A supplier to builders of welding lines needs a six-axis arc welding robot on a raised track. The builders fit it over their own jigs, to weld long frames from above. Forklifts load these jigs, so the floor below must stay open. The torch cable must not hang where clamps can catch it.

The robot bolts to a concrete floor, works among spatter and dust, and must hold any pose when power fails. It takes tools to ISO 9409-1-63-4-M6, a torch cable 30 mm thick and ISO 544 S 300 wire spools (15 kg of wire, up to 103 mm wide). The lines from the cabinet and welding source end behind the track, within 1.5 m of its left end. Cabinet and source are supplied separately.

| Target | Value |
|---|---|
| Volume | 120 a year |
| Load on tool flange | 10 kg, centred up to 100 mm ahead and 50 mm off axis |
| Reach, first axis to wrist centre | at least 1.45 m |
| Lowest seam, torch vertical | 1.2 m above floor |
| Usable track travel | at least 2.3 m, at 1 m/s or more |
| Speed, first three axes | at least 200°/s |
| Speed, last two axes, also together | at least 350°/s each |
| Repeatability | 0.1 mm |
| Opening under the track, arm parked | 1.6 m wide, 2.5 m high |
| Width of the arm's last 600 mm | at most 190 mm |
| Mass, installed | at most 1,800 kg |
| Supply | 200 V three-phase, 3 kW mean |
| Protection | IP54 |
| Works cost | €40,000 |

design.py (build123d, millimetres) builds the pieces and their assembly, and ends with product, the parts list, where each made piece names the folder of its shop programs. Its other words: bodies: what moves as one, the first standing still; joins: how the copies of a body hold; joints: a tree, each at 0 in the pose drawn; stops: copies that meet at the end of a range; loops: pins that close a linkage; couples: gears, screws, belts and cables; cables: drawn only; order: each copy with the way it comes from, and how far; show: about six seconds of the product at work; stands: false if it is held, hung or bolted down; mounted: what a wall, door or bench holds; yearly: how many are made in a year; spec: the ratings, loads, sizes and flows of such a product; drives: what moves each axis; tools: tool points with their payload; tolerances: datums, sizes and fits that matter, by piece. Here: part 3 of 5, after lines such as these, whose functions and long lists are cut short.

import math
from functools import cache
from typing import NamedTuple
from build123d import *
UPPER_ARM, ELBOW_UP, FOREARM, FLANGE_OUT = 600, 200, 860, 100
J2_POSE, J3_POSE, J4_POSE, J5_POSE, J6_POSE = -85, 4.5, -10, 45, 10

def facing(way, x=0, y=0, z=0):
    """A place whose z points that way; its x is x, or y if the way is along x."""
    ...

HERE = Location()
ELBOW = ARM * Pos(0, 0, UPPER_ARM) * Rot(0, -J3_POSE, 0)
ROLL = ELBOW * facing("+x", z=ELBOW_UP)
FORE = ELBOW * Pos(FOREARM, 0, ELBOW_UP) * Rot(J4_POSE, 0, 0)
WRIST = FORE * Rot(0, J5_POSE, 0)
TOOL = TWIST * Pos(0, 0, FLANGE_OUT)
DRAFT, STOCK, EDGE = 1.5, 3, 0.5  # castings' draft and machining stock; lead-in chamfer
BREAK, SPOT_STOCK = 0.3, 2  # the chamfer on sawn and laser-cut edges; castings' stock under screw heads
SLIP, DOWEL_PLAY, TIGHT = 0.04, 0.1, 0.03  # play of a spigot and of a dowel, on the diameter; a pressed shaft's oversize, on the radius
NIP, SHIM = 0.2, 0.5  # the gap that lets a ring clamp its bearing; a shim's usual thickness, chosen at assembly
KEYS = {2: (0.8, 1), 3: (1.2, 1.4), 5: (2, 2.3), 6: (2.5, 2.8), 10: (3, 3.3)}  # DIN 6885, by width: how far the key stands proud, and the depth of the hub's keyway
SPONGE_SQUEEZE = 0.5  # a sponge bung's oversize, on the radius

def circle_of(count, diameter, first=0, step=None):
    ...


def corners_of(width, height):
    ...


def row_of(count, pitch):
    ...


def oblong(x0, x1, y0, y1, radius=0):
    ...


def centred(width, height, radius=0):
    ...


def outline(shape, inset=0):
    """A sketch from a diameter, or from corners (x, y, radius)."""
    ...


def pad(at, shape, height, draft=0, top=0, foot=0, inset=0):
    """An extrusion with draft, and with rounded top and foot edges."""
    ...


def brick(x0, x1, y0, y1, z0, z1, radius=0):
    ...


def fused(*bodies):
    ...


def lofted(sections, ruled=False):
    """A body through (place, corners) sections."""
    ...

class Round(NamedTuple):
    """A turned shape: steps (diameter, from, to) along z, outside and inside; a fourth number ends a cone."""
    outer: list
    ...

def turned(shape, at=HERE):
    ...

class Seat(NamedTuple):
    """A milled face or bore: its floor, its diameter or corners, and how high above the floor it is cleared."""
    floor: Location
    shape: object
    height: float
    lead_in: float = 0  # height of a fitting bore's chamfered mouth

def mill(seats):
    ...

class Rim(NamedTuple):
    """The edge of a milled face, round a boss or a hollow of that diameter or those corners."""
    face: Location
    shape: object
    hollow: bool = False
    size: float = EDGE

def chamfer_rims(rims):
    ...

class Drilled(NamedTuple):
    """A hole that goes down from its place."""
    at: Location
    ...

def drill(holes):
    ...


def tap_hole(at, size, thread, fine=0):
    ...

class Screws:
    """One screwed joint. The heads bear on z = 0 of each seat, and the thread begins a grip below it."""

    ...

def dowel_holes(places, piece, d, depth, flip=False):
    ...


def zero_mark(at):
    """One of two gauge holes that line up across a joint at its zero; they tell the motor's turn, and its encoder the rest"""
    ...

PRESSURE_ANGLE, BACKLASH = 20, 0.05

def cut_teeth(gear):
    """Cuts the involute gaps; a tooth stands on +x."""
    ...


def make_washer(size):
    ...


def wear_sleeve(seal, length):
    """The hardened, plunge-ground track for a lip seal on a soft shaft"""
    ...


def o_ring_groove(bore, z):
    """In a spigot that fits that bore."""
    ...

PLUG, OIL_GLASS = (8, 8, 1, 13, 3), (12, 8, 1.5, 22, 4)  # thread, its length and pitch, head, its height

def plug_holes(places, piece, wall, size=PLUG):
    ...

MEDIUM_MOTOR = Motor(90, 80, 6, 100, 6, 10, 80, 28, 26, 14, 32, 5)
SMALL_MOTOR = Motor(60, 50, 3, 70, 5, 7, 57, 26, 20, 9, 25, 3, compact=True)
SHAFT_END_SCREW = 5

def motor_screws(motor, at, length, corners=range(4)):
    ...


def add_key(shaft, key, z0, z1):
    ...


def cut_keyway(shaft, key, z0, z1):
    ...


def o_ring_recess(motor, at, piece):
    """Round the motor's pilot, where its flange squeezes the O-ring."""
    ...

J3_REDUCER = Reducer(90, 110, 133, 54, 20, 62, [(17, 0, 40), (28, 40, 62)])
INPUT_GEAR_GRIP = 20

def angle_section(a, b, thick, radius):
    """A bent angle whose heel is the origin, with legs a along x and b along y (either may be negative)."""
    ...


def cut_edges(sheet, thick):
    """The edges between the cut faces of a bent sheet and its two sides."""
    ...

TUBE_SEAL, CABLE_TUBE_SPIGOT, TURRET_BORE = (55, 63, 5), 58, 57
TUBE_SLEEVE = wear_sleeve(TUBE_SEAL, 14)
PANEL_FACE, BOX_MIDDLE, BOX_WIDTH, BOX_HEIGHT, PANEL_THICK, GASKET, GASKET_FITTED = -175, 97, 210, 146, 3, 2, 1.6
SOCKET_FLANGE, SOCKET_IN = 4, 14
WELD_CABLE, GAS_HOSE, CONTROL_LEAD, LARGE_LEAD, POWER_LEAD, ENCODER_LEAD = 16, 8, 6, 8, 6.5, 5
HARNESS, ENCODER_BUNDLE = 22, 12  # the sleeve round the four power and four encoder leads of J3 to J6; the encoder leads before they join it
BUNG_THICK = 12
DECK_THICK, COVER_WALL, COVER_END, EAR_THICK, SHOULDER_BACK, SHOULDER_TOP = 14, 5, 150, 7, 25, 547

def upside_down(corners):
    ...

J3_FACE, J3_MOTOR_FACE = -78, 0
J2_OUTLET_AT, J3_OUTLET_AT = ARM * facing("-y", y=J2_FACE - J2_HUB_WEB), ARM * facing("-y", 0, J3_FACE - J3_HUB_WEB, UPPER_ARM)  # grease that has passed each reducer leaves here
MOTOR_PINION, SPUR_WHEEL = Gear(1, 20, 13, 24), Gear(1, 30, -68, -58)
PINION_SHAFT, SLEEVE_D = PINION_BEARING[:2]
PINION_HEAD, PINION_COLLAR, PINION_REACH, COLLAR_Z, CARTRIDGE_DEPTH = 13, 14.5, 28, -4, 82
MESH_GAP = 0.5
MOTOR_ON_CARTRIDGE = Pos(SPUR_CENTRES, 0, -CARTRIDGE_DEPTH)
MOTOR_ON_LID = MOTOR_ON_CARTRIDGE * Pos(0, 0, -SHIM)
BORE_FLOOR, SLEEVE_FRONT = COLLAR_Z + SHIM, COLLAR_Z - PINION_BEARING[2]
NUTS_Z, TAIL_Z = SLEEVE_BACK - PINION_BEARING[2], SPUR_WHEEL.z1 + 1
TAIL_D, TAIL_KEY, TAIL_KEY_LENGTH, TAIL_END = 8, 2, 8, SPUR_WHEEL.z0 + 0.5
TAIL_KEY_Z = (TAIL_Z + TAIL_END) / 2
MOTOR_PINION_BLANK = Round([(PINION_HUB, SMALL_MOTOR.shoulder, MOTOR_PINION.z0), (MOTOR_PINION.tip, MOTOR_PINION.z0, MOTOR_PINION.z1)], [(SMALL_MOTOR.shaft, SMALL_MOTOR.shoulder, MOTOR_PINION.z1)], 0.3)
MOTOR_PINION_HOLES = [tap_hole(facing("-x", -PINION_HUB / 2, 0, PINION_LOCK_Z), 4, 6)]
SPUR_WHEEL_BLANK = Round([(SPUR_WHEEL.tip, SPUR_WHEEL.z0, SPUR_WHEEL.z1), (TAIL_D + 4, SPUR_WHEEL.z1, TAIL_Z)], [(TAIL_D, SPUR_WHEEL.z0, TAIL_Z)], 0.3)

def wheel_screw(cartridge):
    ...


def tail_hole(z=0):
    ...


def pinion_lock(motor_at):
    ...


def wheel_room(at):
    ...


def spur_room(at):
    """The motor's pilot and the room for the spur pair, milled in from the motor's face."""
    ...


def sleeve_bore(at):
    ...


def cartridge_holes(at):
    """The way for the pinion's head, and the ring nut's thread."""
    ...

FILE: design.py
def make_hypoid_pinion():
    with BuildPart() as pinion:
        add(turned(Round([(TAIL_D, TAIL_END, TAIL_Z), (PINION_SHAFT, TAIL_Z, COLLAR_Z), (PINION_COLLAR, COLLAR_Z, 0), (PINION_HEAD, 0, PINION_REACH)], edge=0.2)))
        add_key(TAIL_D, TAIL_KEY, TAIL_KEY_Z - TAIL_KEY_LENGTH / 2, TAIL_KEY_Z + TAIL_KEY_LENGTH / 2)
        drill(tail_hole())
    return pinion.part


def make_motor_pinion():
    with BuildPart() as pinion:
        add(turned(MOTOR_PINION_BLANK))
        cut_teeth(MOTOR_PINION)
        cut_keyway(SMALL_MOTOR.shaft, SMALL_MOTOR.key, 0, MOTOR_PINION.z1)
        drill(MOTOR_PINION_HOLES)
    return pinion.part


def make_spur_wheel():
    with BuildPart() as wheel:
        add(turned(SPUR_WHEEL_BLANK))
        cut_teeth(SPUR_WHEEL)
        cut_keyway(TAIL_D, TAIL_KEY, SPUR_WHEEL.z0, TAIL_Z)
    return wheel.part


# ================================================================ ELBOW, J3 AND J4
J3_WALL = J3_FACE + J3_REDUCER.seat
J3_REDUCER_AT = ELBOW * facing("+y", y=J3_FACE)
J3_MOTOR_AT = ELBOW * facing("-y", y=J3_MOTOR_FACE) * Rot(0, 0, 180)
J3_CASE_SCREWS = Screws(5, 30, J3_REDUCER.thick, ELBOW * facing("-y", y=J3_WALL - J3_REDUCER.thick), circle_of(16, 122, 11.25))
J3_MOTOR_SCREWS = motor_screws(MEDIUM_MOTOR, J3_MOTOR_AT, 20)
J3_GEAR_SCREW = Screws(SHAFT_END_SCREW, 30, INPUT_GEAR_GRIP, J3_MOTOR_AT * Pos(0, 0, MEDIUM_MOTOR.reach + INPUT_GEAR_GRIP))
J3_PLUGS = [ELBOW * facing("+y", -52.5, J3_MOTOR_FACE), J3_OUTLET_AT]  # grease inlet and outlet

# Along the J4 axis, from above J3
CASE_BACK, CASE_FRONT, CASE_HALF, TUBE_END, TUBE_D, TUBE_BORE = 58, 165, 73, 385, 94, 50
J4_BEARING, J4_SEAL, J4_ROOM, J4_RING = (80, 100, 10), (90, 110, 8), 124, 118
J4_RING_FACE, J4_RING_WEB, J4_BEARINGS_X, J4_OFFSET, CAP_SPIGOT, J4_RING_PILOT = 91, 10, (104, 145), 25, 8, 56
J4_SHOULDER = J4_BEARINGS_X[1] + J4_BEARING[2]
TUBE_AT = ROLL * Rot(0, 0, J4_POSE)
J4_RING_BACK, TUBE_BACK, J4_SLEEVE = J4_BEARINGS_X[0] - SHIM, CASE_BACK - 8, wear_sleeve(J4_SEAL, 10)
J4_RING_SHIM = (J4_BEARING[0], J4_BEARING[0] + 8, SHIM)  # between the hypoid ring and the bearing, it sets the backlash
J4_SHIM_AT = TUBE_AT * Pos(0, 0, J4_RING_BACK)
ELBOW_DECK, ELBOW_PAD, NECK_SIDE = 56, 76, 62
J4_ON_ELBOW = Pos(J4_RING_FACE - MESH_GAP - PINION_HEAD / 2, J4_OFFSET, ELBOW_DECK + CARTRIDGE_DEPTH) * Rot(0, 0, 90)
J4_CARTRIDGE = ELBOW * J4_ON_ELBOW
J4_MOTOR_AT = J4_CARTRIDGE * MOTOR_ON_LID
J4_STATOR_AT = J4_MOTOR_AT * Rot(0, 0, 180)
J4_MOTOR_SCREWS, J4_PINION_LOCK, J4_WHEEL_SCREW = motor_screws(SMALL_MOTOR, J4_MOTOR_AT, 16), pinion_lock(J4_MOTOR_AT), wheel_screw(J4_CARTRIDGE)
J4_RING_SCREWS = Screws(5, 20, J4_RING_WEB + SHIM, J4_SHIM_AT * facing("-z", z=-J4_RING_WEB), circle_of(8, 67))
J4_CAP_SCREWS = Screws(4, 12, 5, ROLL * facing("-z", z=CASE_BACK - 5), circle_of(8, 136, 22.5))
J4_PLUG_AT = ELBOW * Pos(82, 0, ELBOW_UP + CASE_HALF)
J4_GLASS_AT, J4_DRAIN_AT = (ROLL * facing("-z", *spot, CASE_BACK - J4_CAP_SCREWS.grip) for spot in ((-46, 0), (-26, -42)))

ELBOW_COVER_PLAN = [(-80, -60, 14), (122, -60, 14), (122, 88, 14), (56, 144, 14), (-80, 144, 14)]
ELBOW_COVER_DEPTH, ELBOW_COVER_RIM, DECK_SIDE, WEB_THICK = 135, J3_WALL + 1, -52, 8
ELBOW_LIP = [(100, 60), (100, -8), (168, 50, 6), (168, 60)]  # (x, z)
ELBOW_LIP_SIDE = 76
ELBOW_APRON = [(122, 11), (164, 46.5), (160.5, 50), (119, 14.5)]  # (x, z): the lip runs on in front of the gland
ELBOW_DECK_PLAN = [(-98, J3_WALL + 1, 6), (40, J3_WALL + 1, 10), (62, DECK_SIDE, 10), (168, DECK_SIDE, 10), (168, ELBOW_LIP_SIDE, 8), (123, ELBOW_LIP_SIDE, 4), (123, 88, 10), (56, 144, 14), (-98, 144, 14)]
# The web follows the cover's inside at 5.5, and a sponge strip on its edge fills the gap. A sponge gasket lies on the cover's rim; the screws draw that onto cast studs
ELBOW_WEB = [(-69.5, 60), (-67.2, -68.5, 2), (109.2, -68.5, 2), (110.7, 15, 12), (163.5, 60)]
# On the web's inside a gusset with sloping flanks carries the forearm's weight from the deck, past the gland, into the J3 wall
ELBOW_GUSSET, GUSSET_RISE, GUSSET_SLOPE = [(50, 66), (50, -66), (136, -12), (136, 66)], 10, 30  # (x, z)
WEB_SEAL, DECK_GASKET, DECK_GASKET_FITTED, COVER_STUD = 7.5, 5, 3.3, 10
COVER_TOP = ELBOW_DECK - DECK_GASKET_FITTED
ELBOW_COVER_EARS, FLUTE, FLUTE_TURN = [(-89, 10), (-89, 115), (150, 0), (150, 56), (72, 120)], 14, 50  # the last screw stands in a flute in the slanted wall
ELBOW_COVER_SCREWS = Screws(5, 20, 11, ELBOW * facing("-z", z=ELBOW_DECK - 11), upside_down(ELBOW_COVER_EARS))
# The harness runs unbroken through a clamp on the neck and a gland in the web; both lie in the gap beside the upper arm
HARNESS_X, HARNESS_CLAMP, GLAND_BARREL, GLAND_IN, GLAND_UP, GLAND_SPOUT = 89, (50, 30, 30), 28, 10, 28, 22
HARNESS_CLAMP_ON_ELBOW, GLAND_ON_ELBOW = facing("-y", HARNESS_X, DECK_SIDE, ELBOW_DECK + HARNESS_CLAMP[1] / 2), facing("-y", HARNESS_X, ELBOW_COVER_RIM, GLAND_UP)
HARNESS_CLAMP_AT, GLAND_AT = ELBOW * HARNESS_CLAMP_ON_ELBOW, ELBOW * GLAND_ON_ELBOW
HARNESS_Y = DECK_SIDE - HARNESS_CLAMP[2] / 2
HARNESS_CLAMP_SCREWS = Screws(6, 35, HARNESS_CLAMP[2] - 6, HARNESS_CLAMP_AT * Pos(0, 0, HARNESS_CLAMP[2] - 6), row_of(2, 33))
GLAND_SCREWS = Screws(3, 10, SOCKET_FLANGE, GLAND_AT * Pos(0, 0, SOCKET_FLANGE), corners_of(33, 29))
GROMMET_ON_ELBOW, GROMMET_HOLE = Pos(48.5, 11, ELBOW_PAD), 20  # for the wrist motors' leads
GROMMET_WAYS = [(-4.5, 3, POWER_LEAD), (-3, -5, ENCODER_LEAD), (3, -5, ENCODER_LEAD), (4.5, 3, POWER_LEAD)]
DECK_CLIP_SCREW = Screws(4, 6, 0, ELBOW * facing("+y", -22, ELBOW_COVER_PLAN[-1][1], ELBOW_DECK + 4.5))  # it blanks the fixing point for a cable clip
EYE_PAD, EYE_PAD_TOP = oblong(96, 140, -26, 26, 8), ELBOW_UP + CASE_HALF + 10  # for a lifting eye

FEEDER_SIDE, FEEDER_SHEET, FEEDER_BEND = 80, 3, 3
FEEDER_BRACKET_AT = ELBOW * Pos(0, FEEDER_SIDE, ELBOW_PAD)
FEEDER_CHEEK = oblong(-283, 54, 10, 180, 6)
FEEDER_FLOOR = (-150, 10, 135)
FEEDER_BRACKET_SCREWS = Screws(6, 20, FEEDER_SHEET + 5, ELBOW * Pos(-25, 25, ELBOW_PAD + FEEDER_SHEET + 5), corners_of(44, 64))
FEEDER_SCREWS = Screws(6, 16, FEEDER_SHEET, ELBOW * facing("-z", -130, 10, ELBOW_PAD), circle_of(2, 80, 90))
FEEDER_OUTLET, FEEDER_INLET, FEEDER_STUD = facing("+x", -35, 0, ELBOW_UP), Pos(-322, 112, 42), facing("-z", -185, 55, -62)

on_roll = lambda way, x: facing(way, x, 0, ELBOW_UP)
ELBOW_SEATS = [Seat(facing("-y", y=J3_WALL), J3_REDUCER.flange + 8, 32),
               Seat(facing("-y", y=J3_WALL + 12), J3_REDUCER.body, 13, 12),
               Seat(facing("-y", y=J3_MOTOR_FACE + STOCK + 1), MEDIUM_MOTOR.pilot, 18),
               Seat(facing("+y", y=J3_MOTOR_FACE), oblong(-80, 62, -50, 62), STOCK + 1), o_ring_recess(MEDIUM_MOTOR, J3_MOTOR_AT, ELBOW),
               Seat(facing("-z", z=ELBOW_DECK), oblong(0, 170, -92, -4), STOCK + 1),
               *spur_room(J4_ON_ELBOW), *sleeve_bore(J4_ON_ELBOW),
               Seat(on_roll("-x", CASE_BACK), 2 * CASE_HALF + 24, STOCK + 1),
               Seat(on_roll("-x", J4_BEARINGS_X[0]), J4_ROOM, J4_BEARINGS_X[0] - CASE_BACK + 1, J4_BEARINGS_X[0] - CASE_BACK),
               Seat(on_roll("-x", J4_BEARINGS_X[0] + J4_BEARING[2]), J4_BEARING[1], J4_BEARING[2] + 1, J4_BEARING[2]),
               Seat(on_roll("+x", CASE_FRONT), 2 * CASE_HALF, STOCK + 1),
               Seat(on_roll("+x", CASE_FRONT - J4_SEAL[2] - 1), J4_SEAL[1], J4_SEAL[2] + 2, J4_SEAL[2] + 1),
               Seat(on_roll("+x", J4_BEARINGS_X[1]), J4_BEARING[1], J4_BEARING[2] + 2, J4_BEARING[2] + 1)]
ELBOW_HOLES = [*J3_CASE_SCREWS.tapped(ELBOW), *J3_MOTOR_SCREWS.tapped(ELBOW, 12), *J4_MOTOR_SCREWS.tapped(ELBOW, 11), *J4_CAP_SCREWS.tapped(ELBOW), *cartridge_holes(J4_ON_ELBOW),
               *[tap_hole(facing("-z", *ear, COVER_TOP), ELBOW_COVER_SCREWS.size, 15) for ear in ELBOW_COVER_EARS], *FEEDER_BRACKET_SCREWS.tapped(ELBOW),
               *GLAND_SCREWS.tapped(ELBOW), *HARNESS_CLAMP_SCREWS.tapped(ELBOW), *DECK_CLIP_SCREW.tapped(ELBOW), tap_hole(Pos(114, 0, EYE_PAD_TOP), 10, 18),
               *zero_mark(facing("-y", 80, J3_WALL + 1)), *zero_mark(Pos(132, 0, EYE_PAD_TOP)),
               *plug_holes(J3_PLUGS[:1], ELBOW, 8), *plug_holes([J4_PLUG_AT], ELBOW, 14), Drilled(GROMMET_ON_ELBOW * facing("-z", z=ELBOW_DECK - ELBOW_PAD), GROMMET_HOLE, ELBOW_PAD - ELBOW_DECK + 1)]


def octagon(half, radius):
    return [(*corner, radius) for corner in circle_of(8, 2 * half / math.cos(math.pi / 8), 22.5)]


@cache
def elbow_casting():
    with BuildPart() as elbow:
        add(pad(Pos(0, 0, ELBOW_DECK), ELBOW_DECK_PLAN, 10, top=3))
        add(pad(facing("-y", y=ELBOW_COVER_RIM + WEB_THICK), ELBOW_WEB, WEB_THICK))  # web that shuts the cover's side
        gusset = pad(facing("+y", y=ELBOW_COVER_RIM + WEB_THICK), upside_down(ELBOW_GUSSET), GUSSET_RISE, GUSSET_SLOPE, top=3)
        add(gusset & pad(facing("-y"), ELBOW_WEB, -ELBOW_COVER_RIM))
        add([pad(facing("-z", *ear, ELBOW_DECK), COVER_STUD, DECK_GASKET_FITTED) for ear in ELBOW_COVER_EARS])
        add(pad(facing("+y", y=J3_WALL + 1), [(-67, -64), (67, -64), (67, 67, 66), (-67, 67, 66)], J3_MOTOR_FACE - J3_WALL - 2, top=3))  # J3 wall
        add(pad(facing("-y", y=J3_WALL + 2), J3_REDUCER.flange + 2, STOCK + 2))
        add(pad(facing("+y", y=J3_MOTOR_FACE - 2), centred(MEDIUM_MOTOR.side + 2, MEDIUM_MOTOR.side + 2, 10), STOCK + 2))
        add(pad(facing("+y", y=J3_MOTOR_FACE - 2), oblong(-60, -30, -8, 8, 6), STOCK + 2))  # for the grease plug
        add(pad(Pos(0, 0, ELBOW_DECK + 5), oblong(-75, 70, J3_WALL + 4, FEEDER_SIDE - 4, 8), ELBOW_PAD - ELBOW_DECK - 5, top=2))  # feeder pad
        add(pad(facing("-z", z=ELBOW_DECK + 1), oblong(53, 116, -82, -12, 8), STOCK + 1))  # J4 motor pad
        add(lofted([(Pos(0, 0, z), oblong(CASE_BACK + 3, front, right, NECK_SIDE, 14)) for z, front, right in ((ELBOW_DECK + 5, 142, -48), (100, 132, -44), (ELBOW_UP - 22, 128, -52))], ruled=True))  # neck
        add(pad(J4_ON_ELBOW * MOTOR_ON_CARTRIDGE * Pos(0, 0, 5), MOTOR_PINION.tip + 16, SMALL_MOTOR.reach + 3, top=4))  # boss round the J4 motor's pinion
        add(lofted([(on_roll("+x", x), octagon(half, 30)) for x, half in ((CASE_BACK - STOCK, CASE_HALF), (122, CASE_HALF), (CASE_FRONT + STOCK, 60))], ruled=True))  # J4 gear case
        add(pad(Pos(0, 0, EYE_PAD_TOP - 22), EYE_PAD, 22, top=3))
        add(pad(HARNESS_CLAMP_ON_ELBOW * facing("-z"), centred(*HARNESS_CLAMP[:2], 4), 16))  # the clamp's pad
        add(turned(Round([(J4_ROOM - 2 * STOCK, CASE_BACK - STOCK, J4_BEARINGS_X[0] - STOCK), (J4_BEARING[1] - 2 * STOCK, J4_BEARINGS_X[0] - STOCK, CASE_FRONT + STOCK)], edge=0), on_roll("+x", 0)), mode=Mode.SUBTRACT)
        add(pad(facing("+x", CASE_BACK), oblong(-34, -2, ELBOW_PAD + 4, 118, 8), 58, DRAFT, top=5), mode=Mode.SUBTRACT)  # lightening pocket
        add(pad(GLAND_ON_ELBOW * facing("-z", z=1), GLAND_BARREL + 2, WEB_THICK + GUSSET_RISE + 2), mode=Mode.SUBTRACT)
    return elbow.part


def make_elbow_housing():
    with BuildPart() as elbow:
        add(elbow_casting())
        mill(ELBOW_SEATS)
        drill(ELBOW_HOLES)
    return elbow.part


def make_grommet():
    with BuildPart() as grommet:
        add(turned(Round([(GROMMET_HOLE + 1.2, ELBOW_DECK - ELBOW_PAD, 0), (GROMMET_HOLE + 4, 0, 3)])))
        drill([Drilled(Pos(x, y, 3), d, ELBOW_PAD - ELBOW_DECK + 4) for x, y, d in GROMMET_WAYS])
    return grommet.part


def make_harness_gland():
    """The sleeve ends in its spout, along y, and the leads run on unbroken between its two halves; these are drawn as one solid"""
    out = ELBOW_COVER_RIM - HARNESS_Y
    with BuildPart() as gland:
        add(turned(Round([(GLAND_BARREL, -GLAND_IN, out + GLAND_BARREL / 2)], edge=2)))
        add(pad(facing("+y", z=out), HARNESS + 4, GLAND_SPOUT))
        extrude(outline(centred(42, 38, 4)), SOCKET_FLANGE)
        drill(GLAND_SCREWS.through(GLAND_AT))
    return gland.part


def make_harness_clamp():
    """Its two halves are drawn as one"""
    width, length, height = HARNESS_CLAMP
    with BuildPart() as clamp:
        extrude(outline(centred(width, length, 4)), height)
        add(pad(facing("+y", 0, -length / 2, height / 2), HARNESS, length), mode=Mode.SUBTRACT)
        drill(HARNESS_CLAMP_SCREWS.through(HARNESS_CLAMP_AT, height - HARNESS_CLAMP_SCREWS.grip))
    return clamp.part


def make_web_seal():
    nip = 0.5  # of its ends against the deck gasket
    back, front = ELBOW_COVER_PLAN[0][0] + COVER_WALL - nip, ELBOW_LIP[-1][0] - COVER_WALL + nip
    with BuildPart() as seal:
        with BuildSketch() as strip:
            add(outline([corner[:2] for corner in ELBOW_WEB], -WEB_SEAL))
            fillet(strip.vertices().sort_by(Axis.Y)[:2], 6)
            add(outline(ELBOW_WEB), mode=Mode.SUBTRACT)
            add(outline(oblong(-100, front, -100, ELBOW_DECK)), mode=Mode.INTERSECT)
            add(outline(oblong(-100, back, ELBOW_DECK - DECK_GASKET + nip, 100)), mode=Mode.SUBTRACT)
        extrude(amount=WEB_THICK)
    return seal.part


def make_deck_gasket():
    rim = make_elbow_cover().faces().filter_by(Plane.XY).sort_by(Axis.Z)[-1]
    with BuildPart() as gasket:
        with BuildSketch():
            add(rim.moved(Pos(0, 0, -COVER_TOP)))
            with Locations(*ELBOW_COVER_EARS):
                Circle(COVER_STUD / 2 + 0.5, mode=Mode.SUBTRACT)
        extrude(amount=DECK_GASKET)
    return gasket.part


ELBOW_COVER_SEATS = [Seat(Pos(0, 0, COVER_TOP), oblong(-180, 250, -140, 230), STOCK + 1)]
ELBOW_COVER_HOLES = [hole._replace(depth=hole.depth - DECK_GASKET_FITTED) for hole in ELBOW_COVER_SCREWS.through(ELBOW, SPOT_STOCK + 1)]  # spot faced


def elbow_tub(wall):
    return fused(pad(facing("-z", z=ELBOW_DECK + STOCK + 1), upside_down(ELBOW_COVER_PLAN), ELBOW_COVER_DEPTH + STOCK + 1 - wall, 1, top=9 - wall, inset=wall),
                 pad(facing("-y", y=ELBOW_LIP_SIDE - wall), [(x, z + 20 * (z > ELBOW_DECK), *r) for x, z, *r in ELBOW_LIP], 130, inset=wall))


def elbow_cover_casting():
    ear = ELBOW_COVER_SCREWS.grip + SPOT_STOCK
    with BuildPart() as cover:
        add(elbow_tub(0))
        for x, y in ELBOW_COVER_EARS[:2]:
            add(pad(Pos(x, y, ELBOW_DECK - ear), oblong(-8, 18, -10, 10, 6), ear))
        add(elbow_tub(COVER_WALL), mode=Mode.SUBTRACT)
        flute = Pos(*ELBOW_COVER_EARS[-1], ELBOW_DECK - ELBOW_COVER_DEPTH - 1) * Rot(0, 0, FLUTE_TURN)
        groove, height = oblong(-FLUTE / 2, 20, -FLUTE / 2, FLUTE / 2, 6), ELBOW_COVER_DEPTH + 1
        add(pad(flute, groove, height + STOCK + 1, 1, inset=-2 - COVER_WALL) & elbow_tub(1))
        add(pad(flute, groove, height - ear, 1, inset=-2), mode=Mode.SUBTRACT)
        for x, y in ELBOW_COVER_EARS[2:4]:  # bosses in the lip
            add(pad(facing("-y", x, y + 11), [(-11, 28), (16, 51), (16, 62), (-11, 62)], 22))
            add(pad(facing("-z", x, y, ELBOW_DECK - ear), 12, 20, -DRAFT), mode=Mode.SUBTRACT)
        add(brick(-120, 200, ELBOW_COVER_RIM, 160, -100, COVER_TOP + STOCK), mode=Mode.INTERSECT)
        add(pad(facing("-y", y=ELBOW_COVER_RIM), ELBOW_APRON, ELBOW_COVER_RIM - DECK_SIDE))
    return cover.part


def make_elbow_cover():
    with BuildPart() as cover:
        add(elbow_cover_casting())
        mill(ELBOW_COVER_SEATS)
        drill(ELBOW_COVER_HOLES)
    return cover.part


CAP_PLAY = 0.16  # on the diameter; the O-ring centres the cap
J4_CAP = Round([(2 * CASE_HALF, CASE_BACK - J4_CAP_SCREWS.grip, CASE_BACK), (J4_ROOM - CAP_PLAY, CASE_BACK, CASE_BACK + CAP_SPIGOT)],
               [(TUBE_SEAL[0] + 2, CASE_BACK - J4_CAP_SCREWS.grip, CASE_BACK - 2), (TUBE_SEAL[1], CASE_BACK - 2, CASE_BACK + CAP_SPIGOT)],
               grooves=[o_ring_groove(J4_ROOM, CASE_BACK + CAP_SPIGOT / 2)])
J4_CAP_HOLES = [*J4_CAP_SCREWS.through(ROLL), *plug_holes([J4_GLASS_AT], ROLL, J4_CAP_SCREWS.grip + CAP_SPIGOT, OIL_GLASS), *plug_holes([J4_DRAIN_AT], ROLL, J4_CAP_SCREWS.grip + CAP_SPIGOT)]


def make_j4_cap():
    with BuildPart() as cap:
        add(turned(J4_CAP))
        drill(J4_CAP_HOLES)
    return cap.part


def make_j4_shim():
    """Between the hypoid ring and the tube's shoulder, it sets the J4 bearings' preload"""
    with BuildPart() as shim:
        with BuildSketch():
            Circle(J4_BEARING[0] / 2 - 0.2)
            Circle(J4_RING_PILOT / 2 + 0.2, mode=Mode.SUBTRACT)
        extrude(amount=SHIM)
        drill(J4_RING_SCREWS.through(J4_SHIM_AT))
    return shim.part


def make_j4_ring_shim():
    return make_washer(J4_RING_SHIM)


def make_j4_hypoid_ring():
    back = J4_RING_BACK
    with BuildPart() as ring:
        add(turned(Round([(J4_RING, J4_RING_FACE, back - 2), (J4_BEARING[0] + 7, back - 2, back)], [(80, J4_RING_FACE, back - J4_RING_WEB), (J4_RING_PILOT + SLIP, back - J4_RING_WEB, back)])))
        drill(J4_RING_SCREWS.through(TUBE_AT))
    return ring.part


FEEDER_BRACKET_HOLES = FEEDER_BRACKET_SCREWS.through(FEEDER_BRACKET_AT) + FEEDER_SCREWS.through(FEEDER_BRACKET_AT)


def feeder_cheek():
    with BuildSketch() as cheek:
        add(outline(FEEDER_CHEEK))
        with Locations((36, 60)):
            SlotOverall(60, 20, rotation=90, mode=Mode.SUBTRACT)  # cable slot
        with Locations((26, ELBOW_UP - ELBOW_PAD)):
            SlotOverall(30, 14, mode=Mode.SUBTRACT)  # for the collision switch's lead
    return cheek.sketch


def make_feeder_bracket():
    back, front, width = FEEDER_FLOOR
    with BuildPart() as bracket:
        add(pad(facing("+x", back), angle_section(-width, 20, FEEDER_SHEET, FEEDER_BEND), front - back))
        extrude(feeder_cheek().moved(facing("-y")), FEEDER_SHEET)
        chamfer(cut_edges(bracket, FEEDER_SHEET), BREAK)
        drill(FEEDER_BRACKET_HOLES)
    return bracket.part


def make_wire_feeder():
    floor = ELBOW_PAD + FEEDER_SHEET
    with BuildPart() as feeder:
        add(pad(Pos(0, 0, floor), oblong(-275, -60, -30, 72, 10), 150, top=8))  # roll housing
        add(brick(-70, 6, -18, 68, floor, floor + 5, 5))  # foot
        add(pad(FEEDER_OUTLET * Rot(180, 0, 0), 44, 30))  # torch socket
        add(pad(facing("-z", -225, 30, floor + 1), 76, 40))  # gear head
        add(pad(Pos(0, 0, -50), oblong(-300, -165, 10, 105, 16), 100, top=10, foot=10))  # motor and junction box
        add(pad(facing("+y", -215, 100, 0), 70, 24, top=6))
        add(pad(Pos(0, 0, -25), oblong(-340, -280, 80, 130, 8), 50, top=4, foot=4))  # wire straightener
        add([pad(FEEDER_INLET * Rot(180, 0, 0), 20, 20), pad(FEEDER_STUD * Rot(180, 0, 0), oblong(-14, 26, -14, 14, 8), 15)])
        drill(FEEDER_BRACKET_SCREWS.through(ELBOW) + FEEDER_SCREWS.tapped(ELBOW))
    return feeder.part


# ================================================================ FOREARM, J5 AND J6
# x is from the wrist centre; "out" sizes run along the J5 axis toward the drive side, -y.
ROOT, SEAM, GUIDE_END, ROOT_WALL, ROOT_PILOT, ROOT_SPIGOT, GUIDE_BORE = TUBE_END - FOREARM, -140, -275, 12, 56, 5, 86
BAY_IN, BAY_OUT, BAY_HALF, FOREARM_IN, FOREARM_OUT, SEAM_HALF = 21, 101, 50, 16, 106, 60
NOSE_D, NOSE_IN, NOSE_OUT, NECK_HALF, SEAM_FLANGE, J5_GAP = 112, 47, 100, 48, 10, 3
WRIST_BEARING, WRIST_SEAL, TAIL_SEAL, CROSS_BEARING = (60, 76, 8), (65, 72, 4), (45, 52, 4), (15, 28, 7)
J5_BEARING_OUT, J5_RING_FACE, J6_RING_FACE, WRIST_RING, WRIST_ROOM, HYPOID_OFFSET = 53, 71, 88, 88, 94, 18
J5_CLAMP_OUT = J5_BEARING_OUT + WRIST_BEARING[2]
WRIST_SLEEVE, TAIL_SLEEVE = wear_sleeve(WRIST_SEAL, 7.5), wear_sleeve(TAIL_SEAL, 8)
BEND, HUB_AT, BARREL = FORE * facing("-y"), WRIST * facing("-y"), WRIST * facing("+x")
J5_ON_FORE = facing("+x", SEAM + CARTRIDGE_DEPTH, -J5_RING_FACE - MESH_GAP - PINION_HEAD / 2, HYPOID_OFFSET)
J6_ON_FORE = facing("+x", SEAM + CARTRIDGE_DEPTH, -J6_RING_FACE + MESH_GAP + PINION_HEAD / 2, -HYPOID_OFFSET)
J5_CARTRIDGE, J6_CARTRIDGE = FORE * J5_ON_FORE, FORE * J6_ON_FORE
J6_SETBACK = 165  # the J6 motor lies behind the J5 motor
J6_BRACKET_AT = J6_CARTRIDGE * Pos(0, 0, -J6_SETBACK)
J5_MOTOR_AT, J6_MOTOR_AT = J5_CARTRIDGE * MOTOR_ON_LID, J6_BRACKET_AT * MOTOR_ON_LID
J5_MOTOR_SCREWS, J5_PINION_LOCK, J5_WHEEL_SCREW = motor_screws(SMALL_MOTOR, J5_MOTOR_AT, 16, (0, 2, 3)), pinion_lock(J5_MOTOR_AT), wheel_screw(J5_CARTRIDGE)  # the J6 shaft passes the fourth corner
J6_MOTOR_SCREWS, J6_PINION_LOCK, J6_WHEEL_SCREW = motor_screws(SMALL_MOTOR, J6_MOTOR_AT, 16), pinion_lock(J6_MOTOR_AT), wheel_screw(J6_BRACKET_AT)
# The J6 motor's bracket stands on a dowelled post on the gear case's machined face, clear of the forearm's walls
BAY_WALL, J6_BRACKET_LENGTH, SHAFT_BEARING, POST_SECTION = 5, 40, (8, 22, 7), (12, 52, -28, 2)
POST_LENGTH = J6_SETBACK - J6_BRACKET_LENGTH
J6_POST_AT = J6_CARTRIDGE * Pos(0, 0, -CARTRIDGE_DEPTH - POST_LENGTH)
J6_BRACKET_SCREWS = Screws(6, 150, POST_LENGTH + 13, J6_POST_AT * facing("-z", z=-13), [(20, 20), (43, 12)])
POST_DOWELS = [J6_POST_AT * facing(way, *spot, z) for way, z in (("+z", POST_LENGTH), ("-z", 0)) for spot in ((23, -4), (46, -22))]
# The torch cable runs in a liner. A rubber bush in each end of the tube carries it, holds the wrist's leads apart from it and shuts the tube; a bung shuts the motor bay in front
LINER, LINER_BACK, BUNG_X = (31, 34, 510), -25, -402
BUSH_LENGTH, BUSH_FLANGE, BUSH_SQUEEZE = 12, (54, 2), 0.3
BUSH_WAYS = [(*spot, d) for spot, d in zip(circle_of(4, (LINER[1] + TUBE_BORE) / 2, 135, 30), (POWER_LEAD, ENCODER_LEAD, ENCODER_LEAD, POWER_LEAD))]
LINER_BUSHES = [TUBE_AT * facing("-z", z=TUBE_BACK), TUBE_AT * Pos(0, 0, TUBE_END + ROOT_SPIGOT)]
ROOT_SCREWS = Screws(6, 25, ROOT_WALL, FORE * facing("+x", ROOT + ROOT_WALL), circle_of(6, 70, 30))
SEAM_SCREWS = Screws(5, 20, SEAM_FLANGE, FORE * facing("+x", SEAM + SEAM_FLANGE, -55), corners_of(48, BAY_HALF + SEAM_HALF))
SEAM_DOWEL = (4, 12)
SEAM_DOWELS = [FORE * facing("+x", SEAM, y, side * (BAY_HALF + SEAM_HALF) / 2) for y, side in ((-50, 1), (-60, -1))]
FOREARM_LID, MOTOR_LID = (150, 72), (114, 72)
LIDS_ON_FORE = {FOREARM_LID: facing("-y", -228, 1 - FOREARM_OUT), MOTOR_LID: facing("-y", -369, 1 - FOREARM_OUT)}  # over the plugs of the J5 and J6 motors
BAY_LID_THICK, LID_SPACER = 3, (4.1, 8, 1.3)  # a spacer ring on each screw sets the squeeze of the lid's sponge gasket
FOREARM_LID_AT, MOTOR_LID_AT = (FORE * at * Pos(0, 0, LID_SPACER[2]) for at in LIDS_ON_FORE.values())
LID_SPOTS = {(length, width): corners_of(length - 14, width - 14) for length, width in LIDS_ON_FORE}
LID_MOUTHS = {(length, width): centred(length - 28, width - 16, 8) for length, width in LIDS_ON_FORE}
LID_SPACERS = [FORE * at * Pos(*spot) for lid, at in LIDS_ON_FORE.items() for spot in LID_SPOTS[lid]]
FOREARM_LID_SCREWS, MOTOR_LID_SCREWS = (Screws(4, 8, BAY_LID_THICK + LID_SPACER[2], at * Pos(0, 0, BAY_LID_THICK), spots) for at, spots in zip((FOREARM_LID_AT, MOTOR_LID_AT), LID_SPOTS.values()))
GUIDE_D = TUBE_D + 3
CLIP_POINTS = [*[facing("-z", x, y, -BAY_HALF - BAY_WALL) for x, y in ((-359, -71), (-289, -71), (-294, -39))], facing("-y", -307.5, 1 - FOREARM_OUT), Rot(20, 0, 0) * facing("+y", -440, GUIDE_D / 2)]
FOREARM_CLIP_SCREWS = Screws(4, 6, 0, [FORE * at for at in CLIP_POINTS])  # they blank the fixing points for cable clips
WRIST_LID_THICK = 7
WRIST_LID_SCREWS = Screws(4, 12, 4, BEND * Pos(0, 0, NOSE_OUT + 4), circle_of(8, 102))
OIL_GLASS_AT = BEND * Pos(0, 33, NOSE_OUT + WRIST_LID_THICK)
LID_PLUGS = [BEND * Pos(*spot, NOSE_OUT + WRIST_LID_THICK) for spot in ((-28, 0), *circle_of(3, 78, -55, 55))]
CLAMP_RING_THICK, J5_RING_WEB = 3, 7
J5_CLAMP_SCREWS = Screws(3, 8, CLAMP_RING_THICK + NIP, BEND * Pos(0, 0, J5_CLAMP_OUT + CLAMP_RING_THICK), circle_of(8, 83), "Countersunk screw")
J5_RING_SCREWS = Screws(5, 16, J5_RING_WEB + NIP, HUB_AT * Pos(0, 0, J5_CLAMP_OUT + J5_RING_WEB), circle_of(6, 46))
J5_SHIM_AT = HUB_AT * Pos(0, 0, J5_CLAMP_OUT)
CROSS_SHAFT_END, CROSS_BEARINGS_OUT = 85, (39, 63)
CROSS_SHIM = (6.1, 11.9, SHIM)  # on the cross shaft's end, it sets the end play
GEAR_SHIM = (CROSS_BEARING[0], 18, SHIM)  # behind the J6 hypoid ring and the bevel shaft's head, they set the backlash
J6_RING_SCREW = Screws(6, 16, 5 + SHIM, HUB_AT * Pos(0, 0, CROSS_SHAFT_END + 5))

WRIST_D, CHEEK_IN, HUB_FACE, BARREL_BACK, BARREL_FRONT, BEVEL_ROOM, BEVEL_FLOOR = 92, 20, 39, 20, 70, 72, 27.5
J6_BEARING_X, FLANGE_D, FLANGE_THICK, WRIST_BORE, BEVEL_SEAT, TAIL_SHOULDER = 64, 80, 16, 42, 50, 30
J6_SHOULDER = J6_BEARING_X + WRIST_BEARING[2]
CHEEK_CAP = (22, 4)  # it shuts the bore through which an anvil backs the bevel shaft while the J6 hypoid ring is pressed on
HUB_SCREWS = Screws(4, 25, HUB_FACE - CHEEK_IN, HUB_AT * facing("-z", z=CHEEK_IN), circle_of(6, 82, 75, 42))
RETAINER_SCREWS = Screws(3, 16, 9, BARREL * Pos(0, 0, BARREL_FRONT + 9), circle_of(8, 84, 22.5))
# Tool flange to ISO 9409-1-63-4-M6; the cable way narrows to its pilot at the mouth.
TOOL_CIRCLE, TOOL_PILOT, TOOL_DOWEL, ADAPTER_THICK, MOUNT_D = 63, 40, (6, 12), 14, 84
ADAPTER_WAY, MOUNT_SPIGOT = 34, 46  # the torch cable's way through the adapter, and the shock mount's seat in it
ADAPTER_SCREWS = Screws(6, 16, 7.5, TOOL * Pos(0, 0, 7.5), circle_of(4, TOOL_CIRCLE, 45))

TOOL_DOWELS = [TOOL * Pos(0, TOOL_CIRCLE / 2)]
MOUNT_SCREWS = Screws(4, 16, 8, TOOL * Pos(0, 0, ADAPTER_THICK + 8), circle_of(6, 73))

TUBE_COLLAR = CASE_FRONT + 2
FOREARM_TUBE = Round([(TUBE_SLEEVE[0], TUBE_BACK, TUBE_BACK + TUBE_SLEEVE[2]), (J4_RING_PILOT, TUBE_BACK + TUBE_SLEEVE[2], J4_BEARINGS_X[0]), (J4_BEARING[0], J4_BEARINGS_X[0], J4_SHOULDER),
                      (J4_BEARING[0] + 7, J4_SHOULDER, J4_SHOULDER + 1), (J4_SLEEVE[0], J4_SHOULDER + 1, TUBE_COLLAR), (TUBE_D, TUBE_COLLAR, TUBE_END), (ROOT_PILOT - SLIP, TUBE_END, TUBE_END + ROOT_SPIGOT)],
                     [(TUBE_BORE, TUBE_BACK, TUBE_END + ROOT_SPIGOT)], 0.8)
FOREARM_TUBE_HOLES = J4_RING_SCREWS.tapped(TUBE_AT) + ROOT_SCREWS.tapped(TUBE_AT) + zero_mark(facing("+y", 0, TUBE_D / 2, TUBE_COLLAR + 8))


def make_forearm_tube():
    with BuildPart() as tube:
        add(turned(FOREARM_TUBE))
        drill(FOREARM_TUBE_HOLES)
    return tube.part


def bay(rows):
    """A body along x through rows (x, inner side, outer side, half height, outer bevel); its sides are crowned at the parting for draft."""
    section = lambda near, far, half, cut: [(-near, -half, 5), (CROWN - near, 0), (-near, half, 5), (cut - far, half, 8), (-far, half - cut, 8),
                                            (-CROWN - far, 0), (-far, cut - half, 8), (cut - far, -half, 8)]
    return lofted([(facing("+x", x), section(*row)) for x, *row in rows], ruled=True)


BAY_TOP, CROWN, LINER_ROOM = BAY_HALF + BAY_WALL, 1, 3
FOREARM_ROWS = [(ROOT + 3, 8, 46, 34, 18), (-428, FOREARM_IN + LINER_ROOM, FOREARM_OUT, BAY_TOP, 15), (-190, FOREARM_IN, FOREARM_OUT, BAY_TOP, 15),
                (-160, FOREARM_IN, FOREARM_OUT, SEAM_HALF, 17), (SEAM + STOCK, FOREARM_IN, FOREARM_OUT, SEAM_HALF, 17)]
BAY_ROWS = [(ROOT + ROOT_WALL + 1, BAY_IN, 50, 30, 14), (-425, BAY_IN + LINER_ROOM, BAY_OUT, BAY_HALF, 12), (SEAM + STOCK + 1, BAY_IN, BAY_OUT, BAY_HALF, 12)]
FOREARM_SEATS = [Seat(facing("-x", ROOT), centred(220, 220), STOCK + 1), Seat(facing("-x", ROOT + ROOT_WALL + 0.5), ROOT_PILOT, ROOT_WALL + 1, ROOT_WALL + 0.5),
                 Seat(facing("+x", SEAM, -60), centred(220, 240), STOCK + 1), *[Seat(at, centred(length + 10, 140), 3) for (length, _), at in LIDS_ON_FORE.items()]]
FOREARM_RIMS = [Rim(FOREARM_SEATS[0].floor, GUIDE_D), *[Rim(at, LID_MOUTHS[lid], hollow=True) for lid, at in LIDS_ON_FORE.items()]]
FOREARM_HOLES = [*ROOT_SCREWS.through(FORE), *SEAM_SCREWS.tapped(FORE), *FOREARM_LID_SCREWS.tapped(FORE, 4), *MOTOR_LID_SCREWS.tapped(FORE, 4), *dowel_holes(SEAM_DOWELS, FORE, SEAM_DOWEL[0], 8)]
FOREARM_CLIP_HOLES = FOREARM_CLIP_SCREWS.tapped(FORE, BAY_WALL + 1)


@cache
def forearm_casting():
    with BuildPart() as forearm:
        add(pad(facing("+x", ROOT - STOCK), GUIDE_D, GUIDE_END - ROOT + STOCK, top=2))  # the torch cable's guide
        add(pad(facing("+x", ROOT + ROOT_WALL), GUIDE_BORE, 300), mode=Mode.SUBTRACT)
        add(bay(FOREARM_ROWS))
        add(bay(BAY_ROWS), mode=Mode.SUBTRACT)  # motor bay
        add(pad(facing("+x", ROOT + ROOT_WALL), TUBE_D - 10, 50), mode=Mode.SUBTRACT)  # the leads cross into the bay here
        for lid, at in LIDS_ON_FORE.items():
            add(pad(at * Pos(0, 0, -10), LID_MOUTHS[lid], 20), mode=Mode.SUBTRACT)
    return forearm.part


def make_forearm():
    with BuildPart() as forearm:
        add(forearm_casting())
        mill(FOREARM_SEATS)
        chamfer_rims(FOREARM_RIMS)
        drill(FOREARM_HOLES + FOREARM_CLIP_HOLES)
    return forearm.part


def make_forearm_lid():
    with BuildPart() as lid:
        extrude(outline(centred(*FOREARM_LID, 5)), BAY_LID_THICK)
        drill(FOREARM_LID_SCREWS.through(FOREARM_LID_AT))
    return lid.part


def make_motor_lid():
    with BuildPart() as lid:
        extrude(outline(centred(*MOTOR_LID, 5)), BAY_LID_THICK)
        drill(MOTOR_LID_SCREWS.through(MOTOR_LID_AT))
    return lid.part


def make_lid_gasket(lid):
    with BuildPart() as gasket:
        with BuildSketch():
            RectangleRounded(*lid, 5)
            add(outline(LID_MOUTHS[lid]), mode=Mode.SUBTRACT)
            with Locations(*LID_SPOTS[lid]):
                Circle(LID_SPACER[1] / 2, mode=Mode.SUBTRACT)
        extrude(amount=GASKET)
    return gasket.part


def make_liner_bush():
    """It is slit to each hole when the leads are laid in"""
    flange, thick = BUSH_FLANGE
    with BuildPart() as bush:
        add(turned(Round([(TUBE_BORE + 2 * BUSH_SQUEEZE, -BUSH_LENGTH, 0), (flange, 0, thick)], [(LINER[1] - 2 * BUSH_SQUEEZE, -BUSH_LENGTH, thick)], 0.4)))
        add([pad(Pos(x, y, -BUSH_LENGTH), d, BUSH_LENGTH + thick) for x, y, d in BUSH_WAYS], mode=Mode.SUBTRACT)
    return bush.part


def make_forearm_bung():
    with BuildPart() as bung:
        with BuildSketch():
            Circle(GUIDE_BORE / 2 + SPONGE_SQUEEZE)
            Circle(LINER[1] / 2 - SPONGE_SQUEEZE, mode=Mode.SUBTRACT)
            Rectangle(LINER[1], 20, align=(Align.MAX, Align.CENTER), mode=Mode.SUBTRACT)
            split(bisect_by=Plane.YZ.offset(-FOREARM_IN - LINER_ROOM))
        extrude(amount=BUNG_THICK)
    return bung.part


J6_BRACKET_OUTLINE = [(-19, -16, 3), (-5, -30, 3), (56, -30, 5), (56, 30, 5), (-19, 30, 5)]
J6_BRACKET_SEATS = [*spur_room(HERE), Seat(facing("-z", z=TAIL_Z + SHAFT_BEARING[2] + SHIM), SHAFT_BEARING[1], SHAFT_BEARING[2] + 2, SHAFT_BEARING[2] + SHIM)]  # the bearing follows the pinion's shim
J6_BRACKET_HOLES = [*J6_MOTOR_SCREWS.tapped(J6_BRACKET_AT), *[hole._replace(depth=J6_BRACKET_SCREWS.grip - POST_LENGTH + 0.5) for hole in J6_BRACKET_SCREWS.through(J6_BRACKET_AT, 28)],
                    *dowel_holes(POST_DOWELS[2:], J6_BRACKET_AT, SEAM_DOWEL[0] + DOWEL_PLAY / 2, 8, flip=True), Drilled(J6_BRACKET_SEATS[-1].floor, 14, 8)]


def make_j6_motor_bracket():
    with BuildPart() as bracket:
        add(pad(Pos(0, 0, -CARTRIDGE_DEPTH), J6_BRACKET_OUTLINE, J6_BRACKET_LENGTH))
        mill(J6_BRACKET_SEATS)
        drill(J6_BRACKET_HOLES)
    return bracket.part


POST_SCREW_HOLES = J6_BRACKET_SCREWS.through(J6_POST_AT, under=J6_BRACKET_SCREWS.grip - POST_LENGTH)
POST_DOWEL_HOLES = dowel_holes(POST_DOWELS, J6_POST_AT, SEAM_DOWEL[0], 8)


def make_j6_motor_post():
    with BuildPart() as post:
        extrude(outline(oblong(*POST_SECTION)), POST_LENGTH)
        drill(POST_SCREW_HOLES + POST_DOWEL_HOLES)
    return post.part


COUPLING_D, COUPLING_BACK = 19, TAIL_Z - 23
J6_SHAFT_COLLAR, J6_SHAFT_FRONT = TAIL_Z + SHAFT_BEARING[2] - J6_SETBACK, COUPLING_BACK + TAIL_Z - TAIL_END
J6_SHAFT = Round([(TAIL_D, TAIL_END - J6_SETBACK, J6_SHAFT_COLLAR), (PINION_SHAFT, J6_SHAFT_COLLAR, COUPLING_BACK), (TAIL_D, COUPLING_BACK, J6_SHAFT_FRONT)], edge=0.3)
J6_SHAFT_KEYS = [facing("+x", TAIL_D / 2 + KEYS[TAIL_KEY][0] - TAIL_KEY, 0, z) for z in ((COUPLING_BACK + J6_SHAFT_FRONT) / 2, TAIL_KEY_Z - J6_SETBACK)]


def make_shaft_key():
    with BuildPart() as key:
        with BuildSketch():
            SlotOverall(TAIL_KEY_LENGTH, TAIL_KEY, rotation=90)
        extrude(amount=TAIL_KEY)
    return key.part


def make_j6_drive_shaft():
    with BuildPart() as shaft:
        add(turned(J6_SHAFT))
        add([make_shaft_key().moved(at) for at in J6_SHAFT_KEYS], mode=Mode.SUBTRACT)
        drill(tail_hole(-J6_SETBACK))
    return shaft.part


def make_j6_coupling():
    """Two keyed clamp hubs and the disc between them, as one piece"""
    middle = (COUPLING_BACK + TAIL_Z) / 2
    with BuildPart() as coupling:
        add(turned(Round([(COUPLING_D, COUPLING_BACK, TAIL_Z)], [(TAIL_D, COUPLING_BACK, TAIL_Z)], 0.3, [(COUPLING_D - 3, middle - 1, middle + 1)])))
        cut_keyway(TAIL_D, TAIL_KEY, COUPLING_BACK, TAIL_Z)
    return coupling.part


NOSE_ROWS = [(SEAM + SEAM_FLANGE - 1, 20, FOREARM_OUT - 1, NECK_HALF, 12), (-104, 38, FOREARM_OUT - 1, NECK_HALF, 12), (-86, NOSE_IN + 2, NOSE_OUT + 2, NECK_HALF, 12), (-12, NOSE_IN + 2, NOSE_OUT + 1, NECK_HALF, 12)]
NOSE_SEATS = [Seat(facing("-x", SEAM, -60), centred(220, 240), STOCK + 1), *spur_room(J5_ON_FORE), wheel_room(J6_ON_FORE),
              *sleeve_bore(J5_ON_FORE), *sleeve_bore(J6_ON_FORE),
              Seat(facing("-y", y=-NOSE_OUT), NOSE_D + 10, STOCK + 1),
              Seat(facing("-y", y=NIP - J5_CLAMP_OUT), WRIST_ROOM, NOSE_OUT - J5_CLAMP_OUT + 1, NOSE_OUT - J5_CLAMP_OUT + NIP),
              Seat(facing("-y", y=-J5_BEARING_OUT), WRIST_BEARING[1], WRIST_BEARING[2] + 1, WRIST_BEARING[2]),
              Seat(facing("-y", y=1 - NOSE_IN), WRIST_SEAL[1], J5_BEARING_OUT - NOSE_IN + 2)]
NOSE_HOLES = [*SEAM_SCREWS.through(FORE), *J5_MOTOR_SCREWS.tapped(FORE), *WRIST_LID_SCREWS.tapped(FORE), *J5_CLAMP_SCREWS.tapped(FORE), *cartridge_holes(J5_ON_FORE), *cartridge_holes(J6_ON_FORE),
              *dowel_holes(SEAM_DOWELS, FORE, SEAM_DOWEL[0] + DOWEL_PLAY / 2, SEAM_FLANGE + 1, flip=True),
              *J6_BRACKET_SCREWS.tapped(FORE), *dowel_holes(POST_DOWELS[:2], FORE, SEAM_DOWEL[0] + DOWEL_PLAY / 2, 8, flip=True)]
NOSE_MARK = zero_mark(Pos(0, -NOSE_IN - 10, NOSE_D / 2))


def wrist_gear_case_casting():
    with BuildPart() as case:
        add(bay([(x, FOREARM_IN, FOREARM_OUT, SEAM_HALF, 17) for x in (SEAM - STOCK, SEAM + SEAM_FLANGE)]))
        add(bay(NOSE_ROWS))
        add(pad(facing("-y", y=-NOSE_IN) * Rot(0, 0, 180), NOSE_D, NOSE_OUT + STOCK - NOSE_IN, foot=5))
        add(turned(Round([(WRIST_SEAL[1] - 2 * STOCK, NOSE_IN, J5_CLAMP_OUT + STOCK), (WRIST_ROOM - 2 * STOCK, J5_CLAMP_OUT + STOCK, NOSE_OUT + STOCK)], edge=0), facing("-y")), mode=Mode.SUBTRACT)
        add([pad(at * facing("-z", z=BORE_FLOOR - STOCK), SLEEVE_D - 2 * STOCK, CARTRIDGE_DEPTH) for at in (J5_ON_FORE, J6_ON_FORE)], mode=Mode.SUBTRACT)
    return case.part


def make_wrist_gear_case():
    with BuildPart() as case:
        add(wrist_gear_case_casting())
        mill(NOSE_SEATS)
        drill(NOSE_HOLES + NOSE_MARK)
    return case.part


WRIST_LID = Round([(WRIST_ROOM - SLIP, NOSE_OUT - 2, NOSE_OUT), (NOSE_D + 1, NOSE_OUT, NOSE_OUT + WRIST_LID_THICK)])
WRIST_LID_HOLES = [*WRIST_LID_SCREWS.through(BEND, WRIST_LID_THICK - WRIST_LID_SCREWS.grip), *plug_holes([OIL_GLASS_AT], BEND, 10, OIL_GLASS), *plug_holes(LID_PLUGS, BEND, 10)]


def make_wrist_lid():
    with BuildPart() as lid:
        add(turned(WRIST_LID))
        drill(WRIST_LID_HOLES)
    return lid.part


CLAMP_RING_AT = BEND * Pos(0, 0, J5_CLAMP_OUT)
CLAMP_RING_HOLES = J5_CLAMP_SCREWS.through(CLAMP_RING_AT)


def make_j5_clamp_ring():
    with BuildPart() as ring:
        with BuildSketch():
            Circle(WRIST_ROOM / 2 - 0.5)
            Circle(WRIST_SEAL[1] / 2 - 0.5, mode=Mode.SUBTRACT)
        extrude(amount=CLAMP_RING_THICK)
        drill(CLAMP_RING_HOLES)
    return ring.part


HUB_SPIGOT, HUB_END, HUB_FLANGE = 36, CROSS_BEARINGS_OUT[1] + CROSS_BEARING[2], 6
J5_HUB = Round([(BEVEL_ROOM - SLIP, HUB_FACE - 2, HUB_FACE), (WRIST_D, HUB_FACE, HUB_FACE + HUB_FLANGE), (WRIST_SLEEVE[0], HUB_FACE + HUB_FLANGE, J5_BEARING_OUT),
                (WRIST_BEARING[0], J5_BEARING_OUT, J5_CLAMP_OUT - NIP), (HUB_SPIGOT - SLIP, J5_CLAMP_OUT - NIP, HUB_END)],
               [(CROSS_BEARING[1], HUB_FACE - 2, CROSS_BEARINGS_OUT[0] + CROSS_BEARING[2]), (25, CROSS_BEARINGS_OUT[0] + CROSS_BEARING[2], CROSS_BEARINGS_OUT[1]), (CROSS_BEARING[1], CROSS_BEARINGS_OUT[1], HUB_END)])
J5_HUB_HOLES = HUB_SCREWS.tapped(HUB_AT, HUB_FLANGE) + J5_RING_SCREWS.tapped(HUB_AT)


def make_j5_hub():
    with BuildPart() as hub:
        add(turned(J5_HUB))
        drill(J5_HUB_HOLES)
    return hub.part


def make_j5_shim():
    """Between the hypoid ring and the bearing, it sets the backlash"""
    with BuildPart() as shim:
        add(make_washer((HUB_SPIGOT + 0.4, WRIST_SEAL[0], SHIM)))
        drill(J5_RING_SCREWS.through(J5_SHIM_AT))
    return shim.part


def make_j5_hypoid_ring():
    web = J5_CLAMP_OUT + J5_RING_WEB
    with BuildPart() as ring:
        add(turned(Round([(WRIST_SEAL[0], J5_CLAMP_OUT + SHIM, J5_CLAMP_OUT + 4), (WRIST_RING, J5_CLAMP_OUT + 4, J5_RING_FACE)], [(HUB_SPIGOT, J5_CLAMP_OUT + SHIM, web), (60, web, J5_RING_FACE)])))
        drill(J5_RING_SCREWS.through(HUB_AT))
    return ring.part


# Spline DIN 5480 15 x 0.8 x 17 between the J6 hypoid ring and the bevel shaft, tight on its flanks
SPLINE_TEETH, SPLINE_MODULE, SPLINE_ANGLE, SPLINE_ROOT, SPLINE_BORE, SPLINE_TIGHT, SPLINE_START = 17, 0.8, 30, 13.1, 13.4, 0.005, HUB_END + 3


def spline_teeth(inner, tight=0):
    """The hub's teeth, or the shaft's gaps, down to that diameter; their flanks are straight"""
    middle = (CROSS_BEARING[0] - 1.1 * SPLINE_MODULE) / 2
    half = lambda r: math.pi * SPLINE_MODULE / 4 + tight + (r - middle) * math.tan(math.radians(SPLINE_ANGLE))
    flank = [(r, half(r)) for r in (inner / 2, CROSS_BEARING[0] / 2 + 0.2)]
    tooth = pad(Pos(0, 0, SPLINE_START), flank + upside_down(flank[::-1]), CROSS_SHAFT_END - SPLINE_START)
    return [tooth.moved(Rot(0, 0, 360 * k / SPLINE_TEETH)) for k in range(SPLINE_TEETH)]


def make_j6_hypoid_ring():
    with BuildPart() as ring:
        add(turned(Round([(GEAR_SHIM[1], HUB_END + SHIM, HUB_END + 2), (26, HUB_END + 2, J6_RING_FACE), (WRIST_RING, J6_RING_FACE, J6_RING_FACE + 8)], [(CROSS_BEARING[0], HUB_END + SHIM, CROSS_SHAFT_END), (0, CROSS_SHAFT_END, J6_RING_FACE + 8)], 0.3)))
        add(spline_teeth(SPLINE_BORE, SPLINE_TIGHT))
        drill(J6_RING_SCREW.through(HUB_AT, 6))
    return ring.part


# Straight mitre gears, whose cones meet at the wrist centre
BEVEL_MODULE, BEVEL_TEETH, BEVEL_BACK = 1.5, 44, 36
BEVEL_PITCH, BEVEL_RISE = BEVEL_MODULE * BEVEL_TEETH / 2, BEVEL_MODULE / math.sqrt(2)
BEVEL_TIP, BEVEL_CROWN = 2 * (BEVEL_PITCH + BEVEL_RISE), BEVEL_PITCH - BEVEL_RISE
BEVEL_FRONT = BEVEL_FLOOR + 0.5
BEVEL_BLANK = [(BEVEL_TIP * BEVEL_FRONT / BEVEL_CROWN, BEVEL_FRONT, BEVEL_CROWN, BEVEL_TIP), (BEVEL_TIP, BEVEL_CROWN, BEVEL_BACK, BEVEL_TIP - 2 * (BEVEL_BACK - BEVEL_CROWN))]
J6_SHIM = (BEVEL_SEAT + 0.4, WRIST_SEAL[0], SHIM)  # between the bevel ring and the bearing, it sets the tooth contact


def cut_bevel_teeth(first):
    """Cuts the gaps toward the apex, the first at that angle; their flanks are straight but for a bend at the pitch line"""
    slope = math.tan(math.radians(PRESSURE_ANGLE))
    half = lambda h: (math.pi * BEVEL_MODULE / 2 + BACKLASH) / 2 + h * slope * (1.3 if h > 0 else 0.85)
    flank = [(h * BEVEL_MODULE, half(h * BEVEL_MODULE)) for h in (-1.25, 0, 1.2)]
    gap = flank + [(h, -w) for h, w in flank[::-1]]
    heel = lambda share: Plane((share * BEVEL_PITCH, 0, share * BEVEL_PITCH), x_dir=(1, 0, -1), z_dir=(1, 0, 1)).location
    cutter = lofted([(heel(share), [(share * h, share * w) for h, w in gap]) for share in (0.78, 1.02)], ruled=True)
    with PolarLocations(0, BEVEL_TEETH, first):
        add(cutter, mode=Mode.SUBTRACT)


def make_j6_bevel_shaft():
    shoulder = CROSS_BEARINGS_OUT[0] - SHIM
    with BuildPart() as shaft:
        add(turned(Round([*BEVEL_BLANK, (GEAR_SHIM[1], BEVEL_BACK, shoulder), (CROSS_BEARING[0], shoulder, CROSS_SHAFT_END - SHIM)], edge=0.3)))
        cut_bevel_teeth(0)
        add(spline_teeth(SPLINE_ROOT), mode=Mode.SUBTRACT)
        drill(J6_RING_SCREW.tapped(HUB_AT))
    return shaft.part


def make_j6_bevel_ring():
    back = J6_BEARING_X - SHIM
    with BuildPart() as ring:
        add(turned(Round([*BEVEL_BLANK, (58, BEVEL_BACK, back - 5), (WRIST_SEAL[0], back - 5, back)], [(BEVEL_SEAT, BEVEL_FRONT, back)], 0.3)))  # its bore is ground H6
        cut_bevel_teeth(180 / BEVEL_TEETH - J6_POSE)
    return ring.part


def make_j6_shim():
    return make_washer(J6_SHIM)


WRIST_SEATS = [Seat(facing("+x", BARREL_FRONT), centred(220, 220), STOCK + 1),
               Seat(facing("+x", J6_BEARING_X), WRIST_BEARING[1], BARREL_FRONT - J6_BEARING_X + 1, BARREL_FRONT - J6_BEARING_X),
               Seat(facing("+x", BEVEL_FLOOR), BEVEL_ROOM - 1, J6_BEARING_X - BEVEL_FLOOR + 1),
               Seat(facing("+x", BARREL_BACK + 3), TAIL_SEAL[1], 6, BEVEL_FLOOR - BARREL_BACK - 3),
               Seat(facing("+x", BARREL_BACK - 1), TAIL_SEAL[0] + 2, 5),
               Seat(facing("-y", y=J5_GAP - NOSE_IN), NOSE_D + 8, J5_GAP + 1),  # relief, wider than the gear case's nose
               Seat(facing("-y", y=-HUB_FACE), WRIST_D + 4, 9),
               Seat(facing("-y", y=-BEVEL_FLOOR), BEVEL_ROOM, HUB_FACE - BEVEL_FLOOR + 1, HUB_FACE - BEVEL_FLOOR)]
ANVIL_WAY = [Drilled(facing("+y", y=-CHEEK_IN), CHEEK_CAP[0], BEVEL_FLOOR - CHEEK_IN + 2, cone=CHEEK_CAP[0] + 2 * EDGE, reamed=True)]
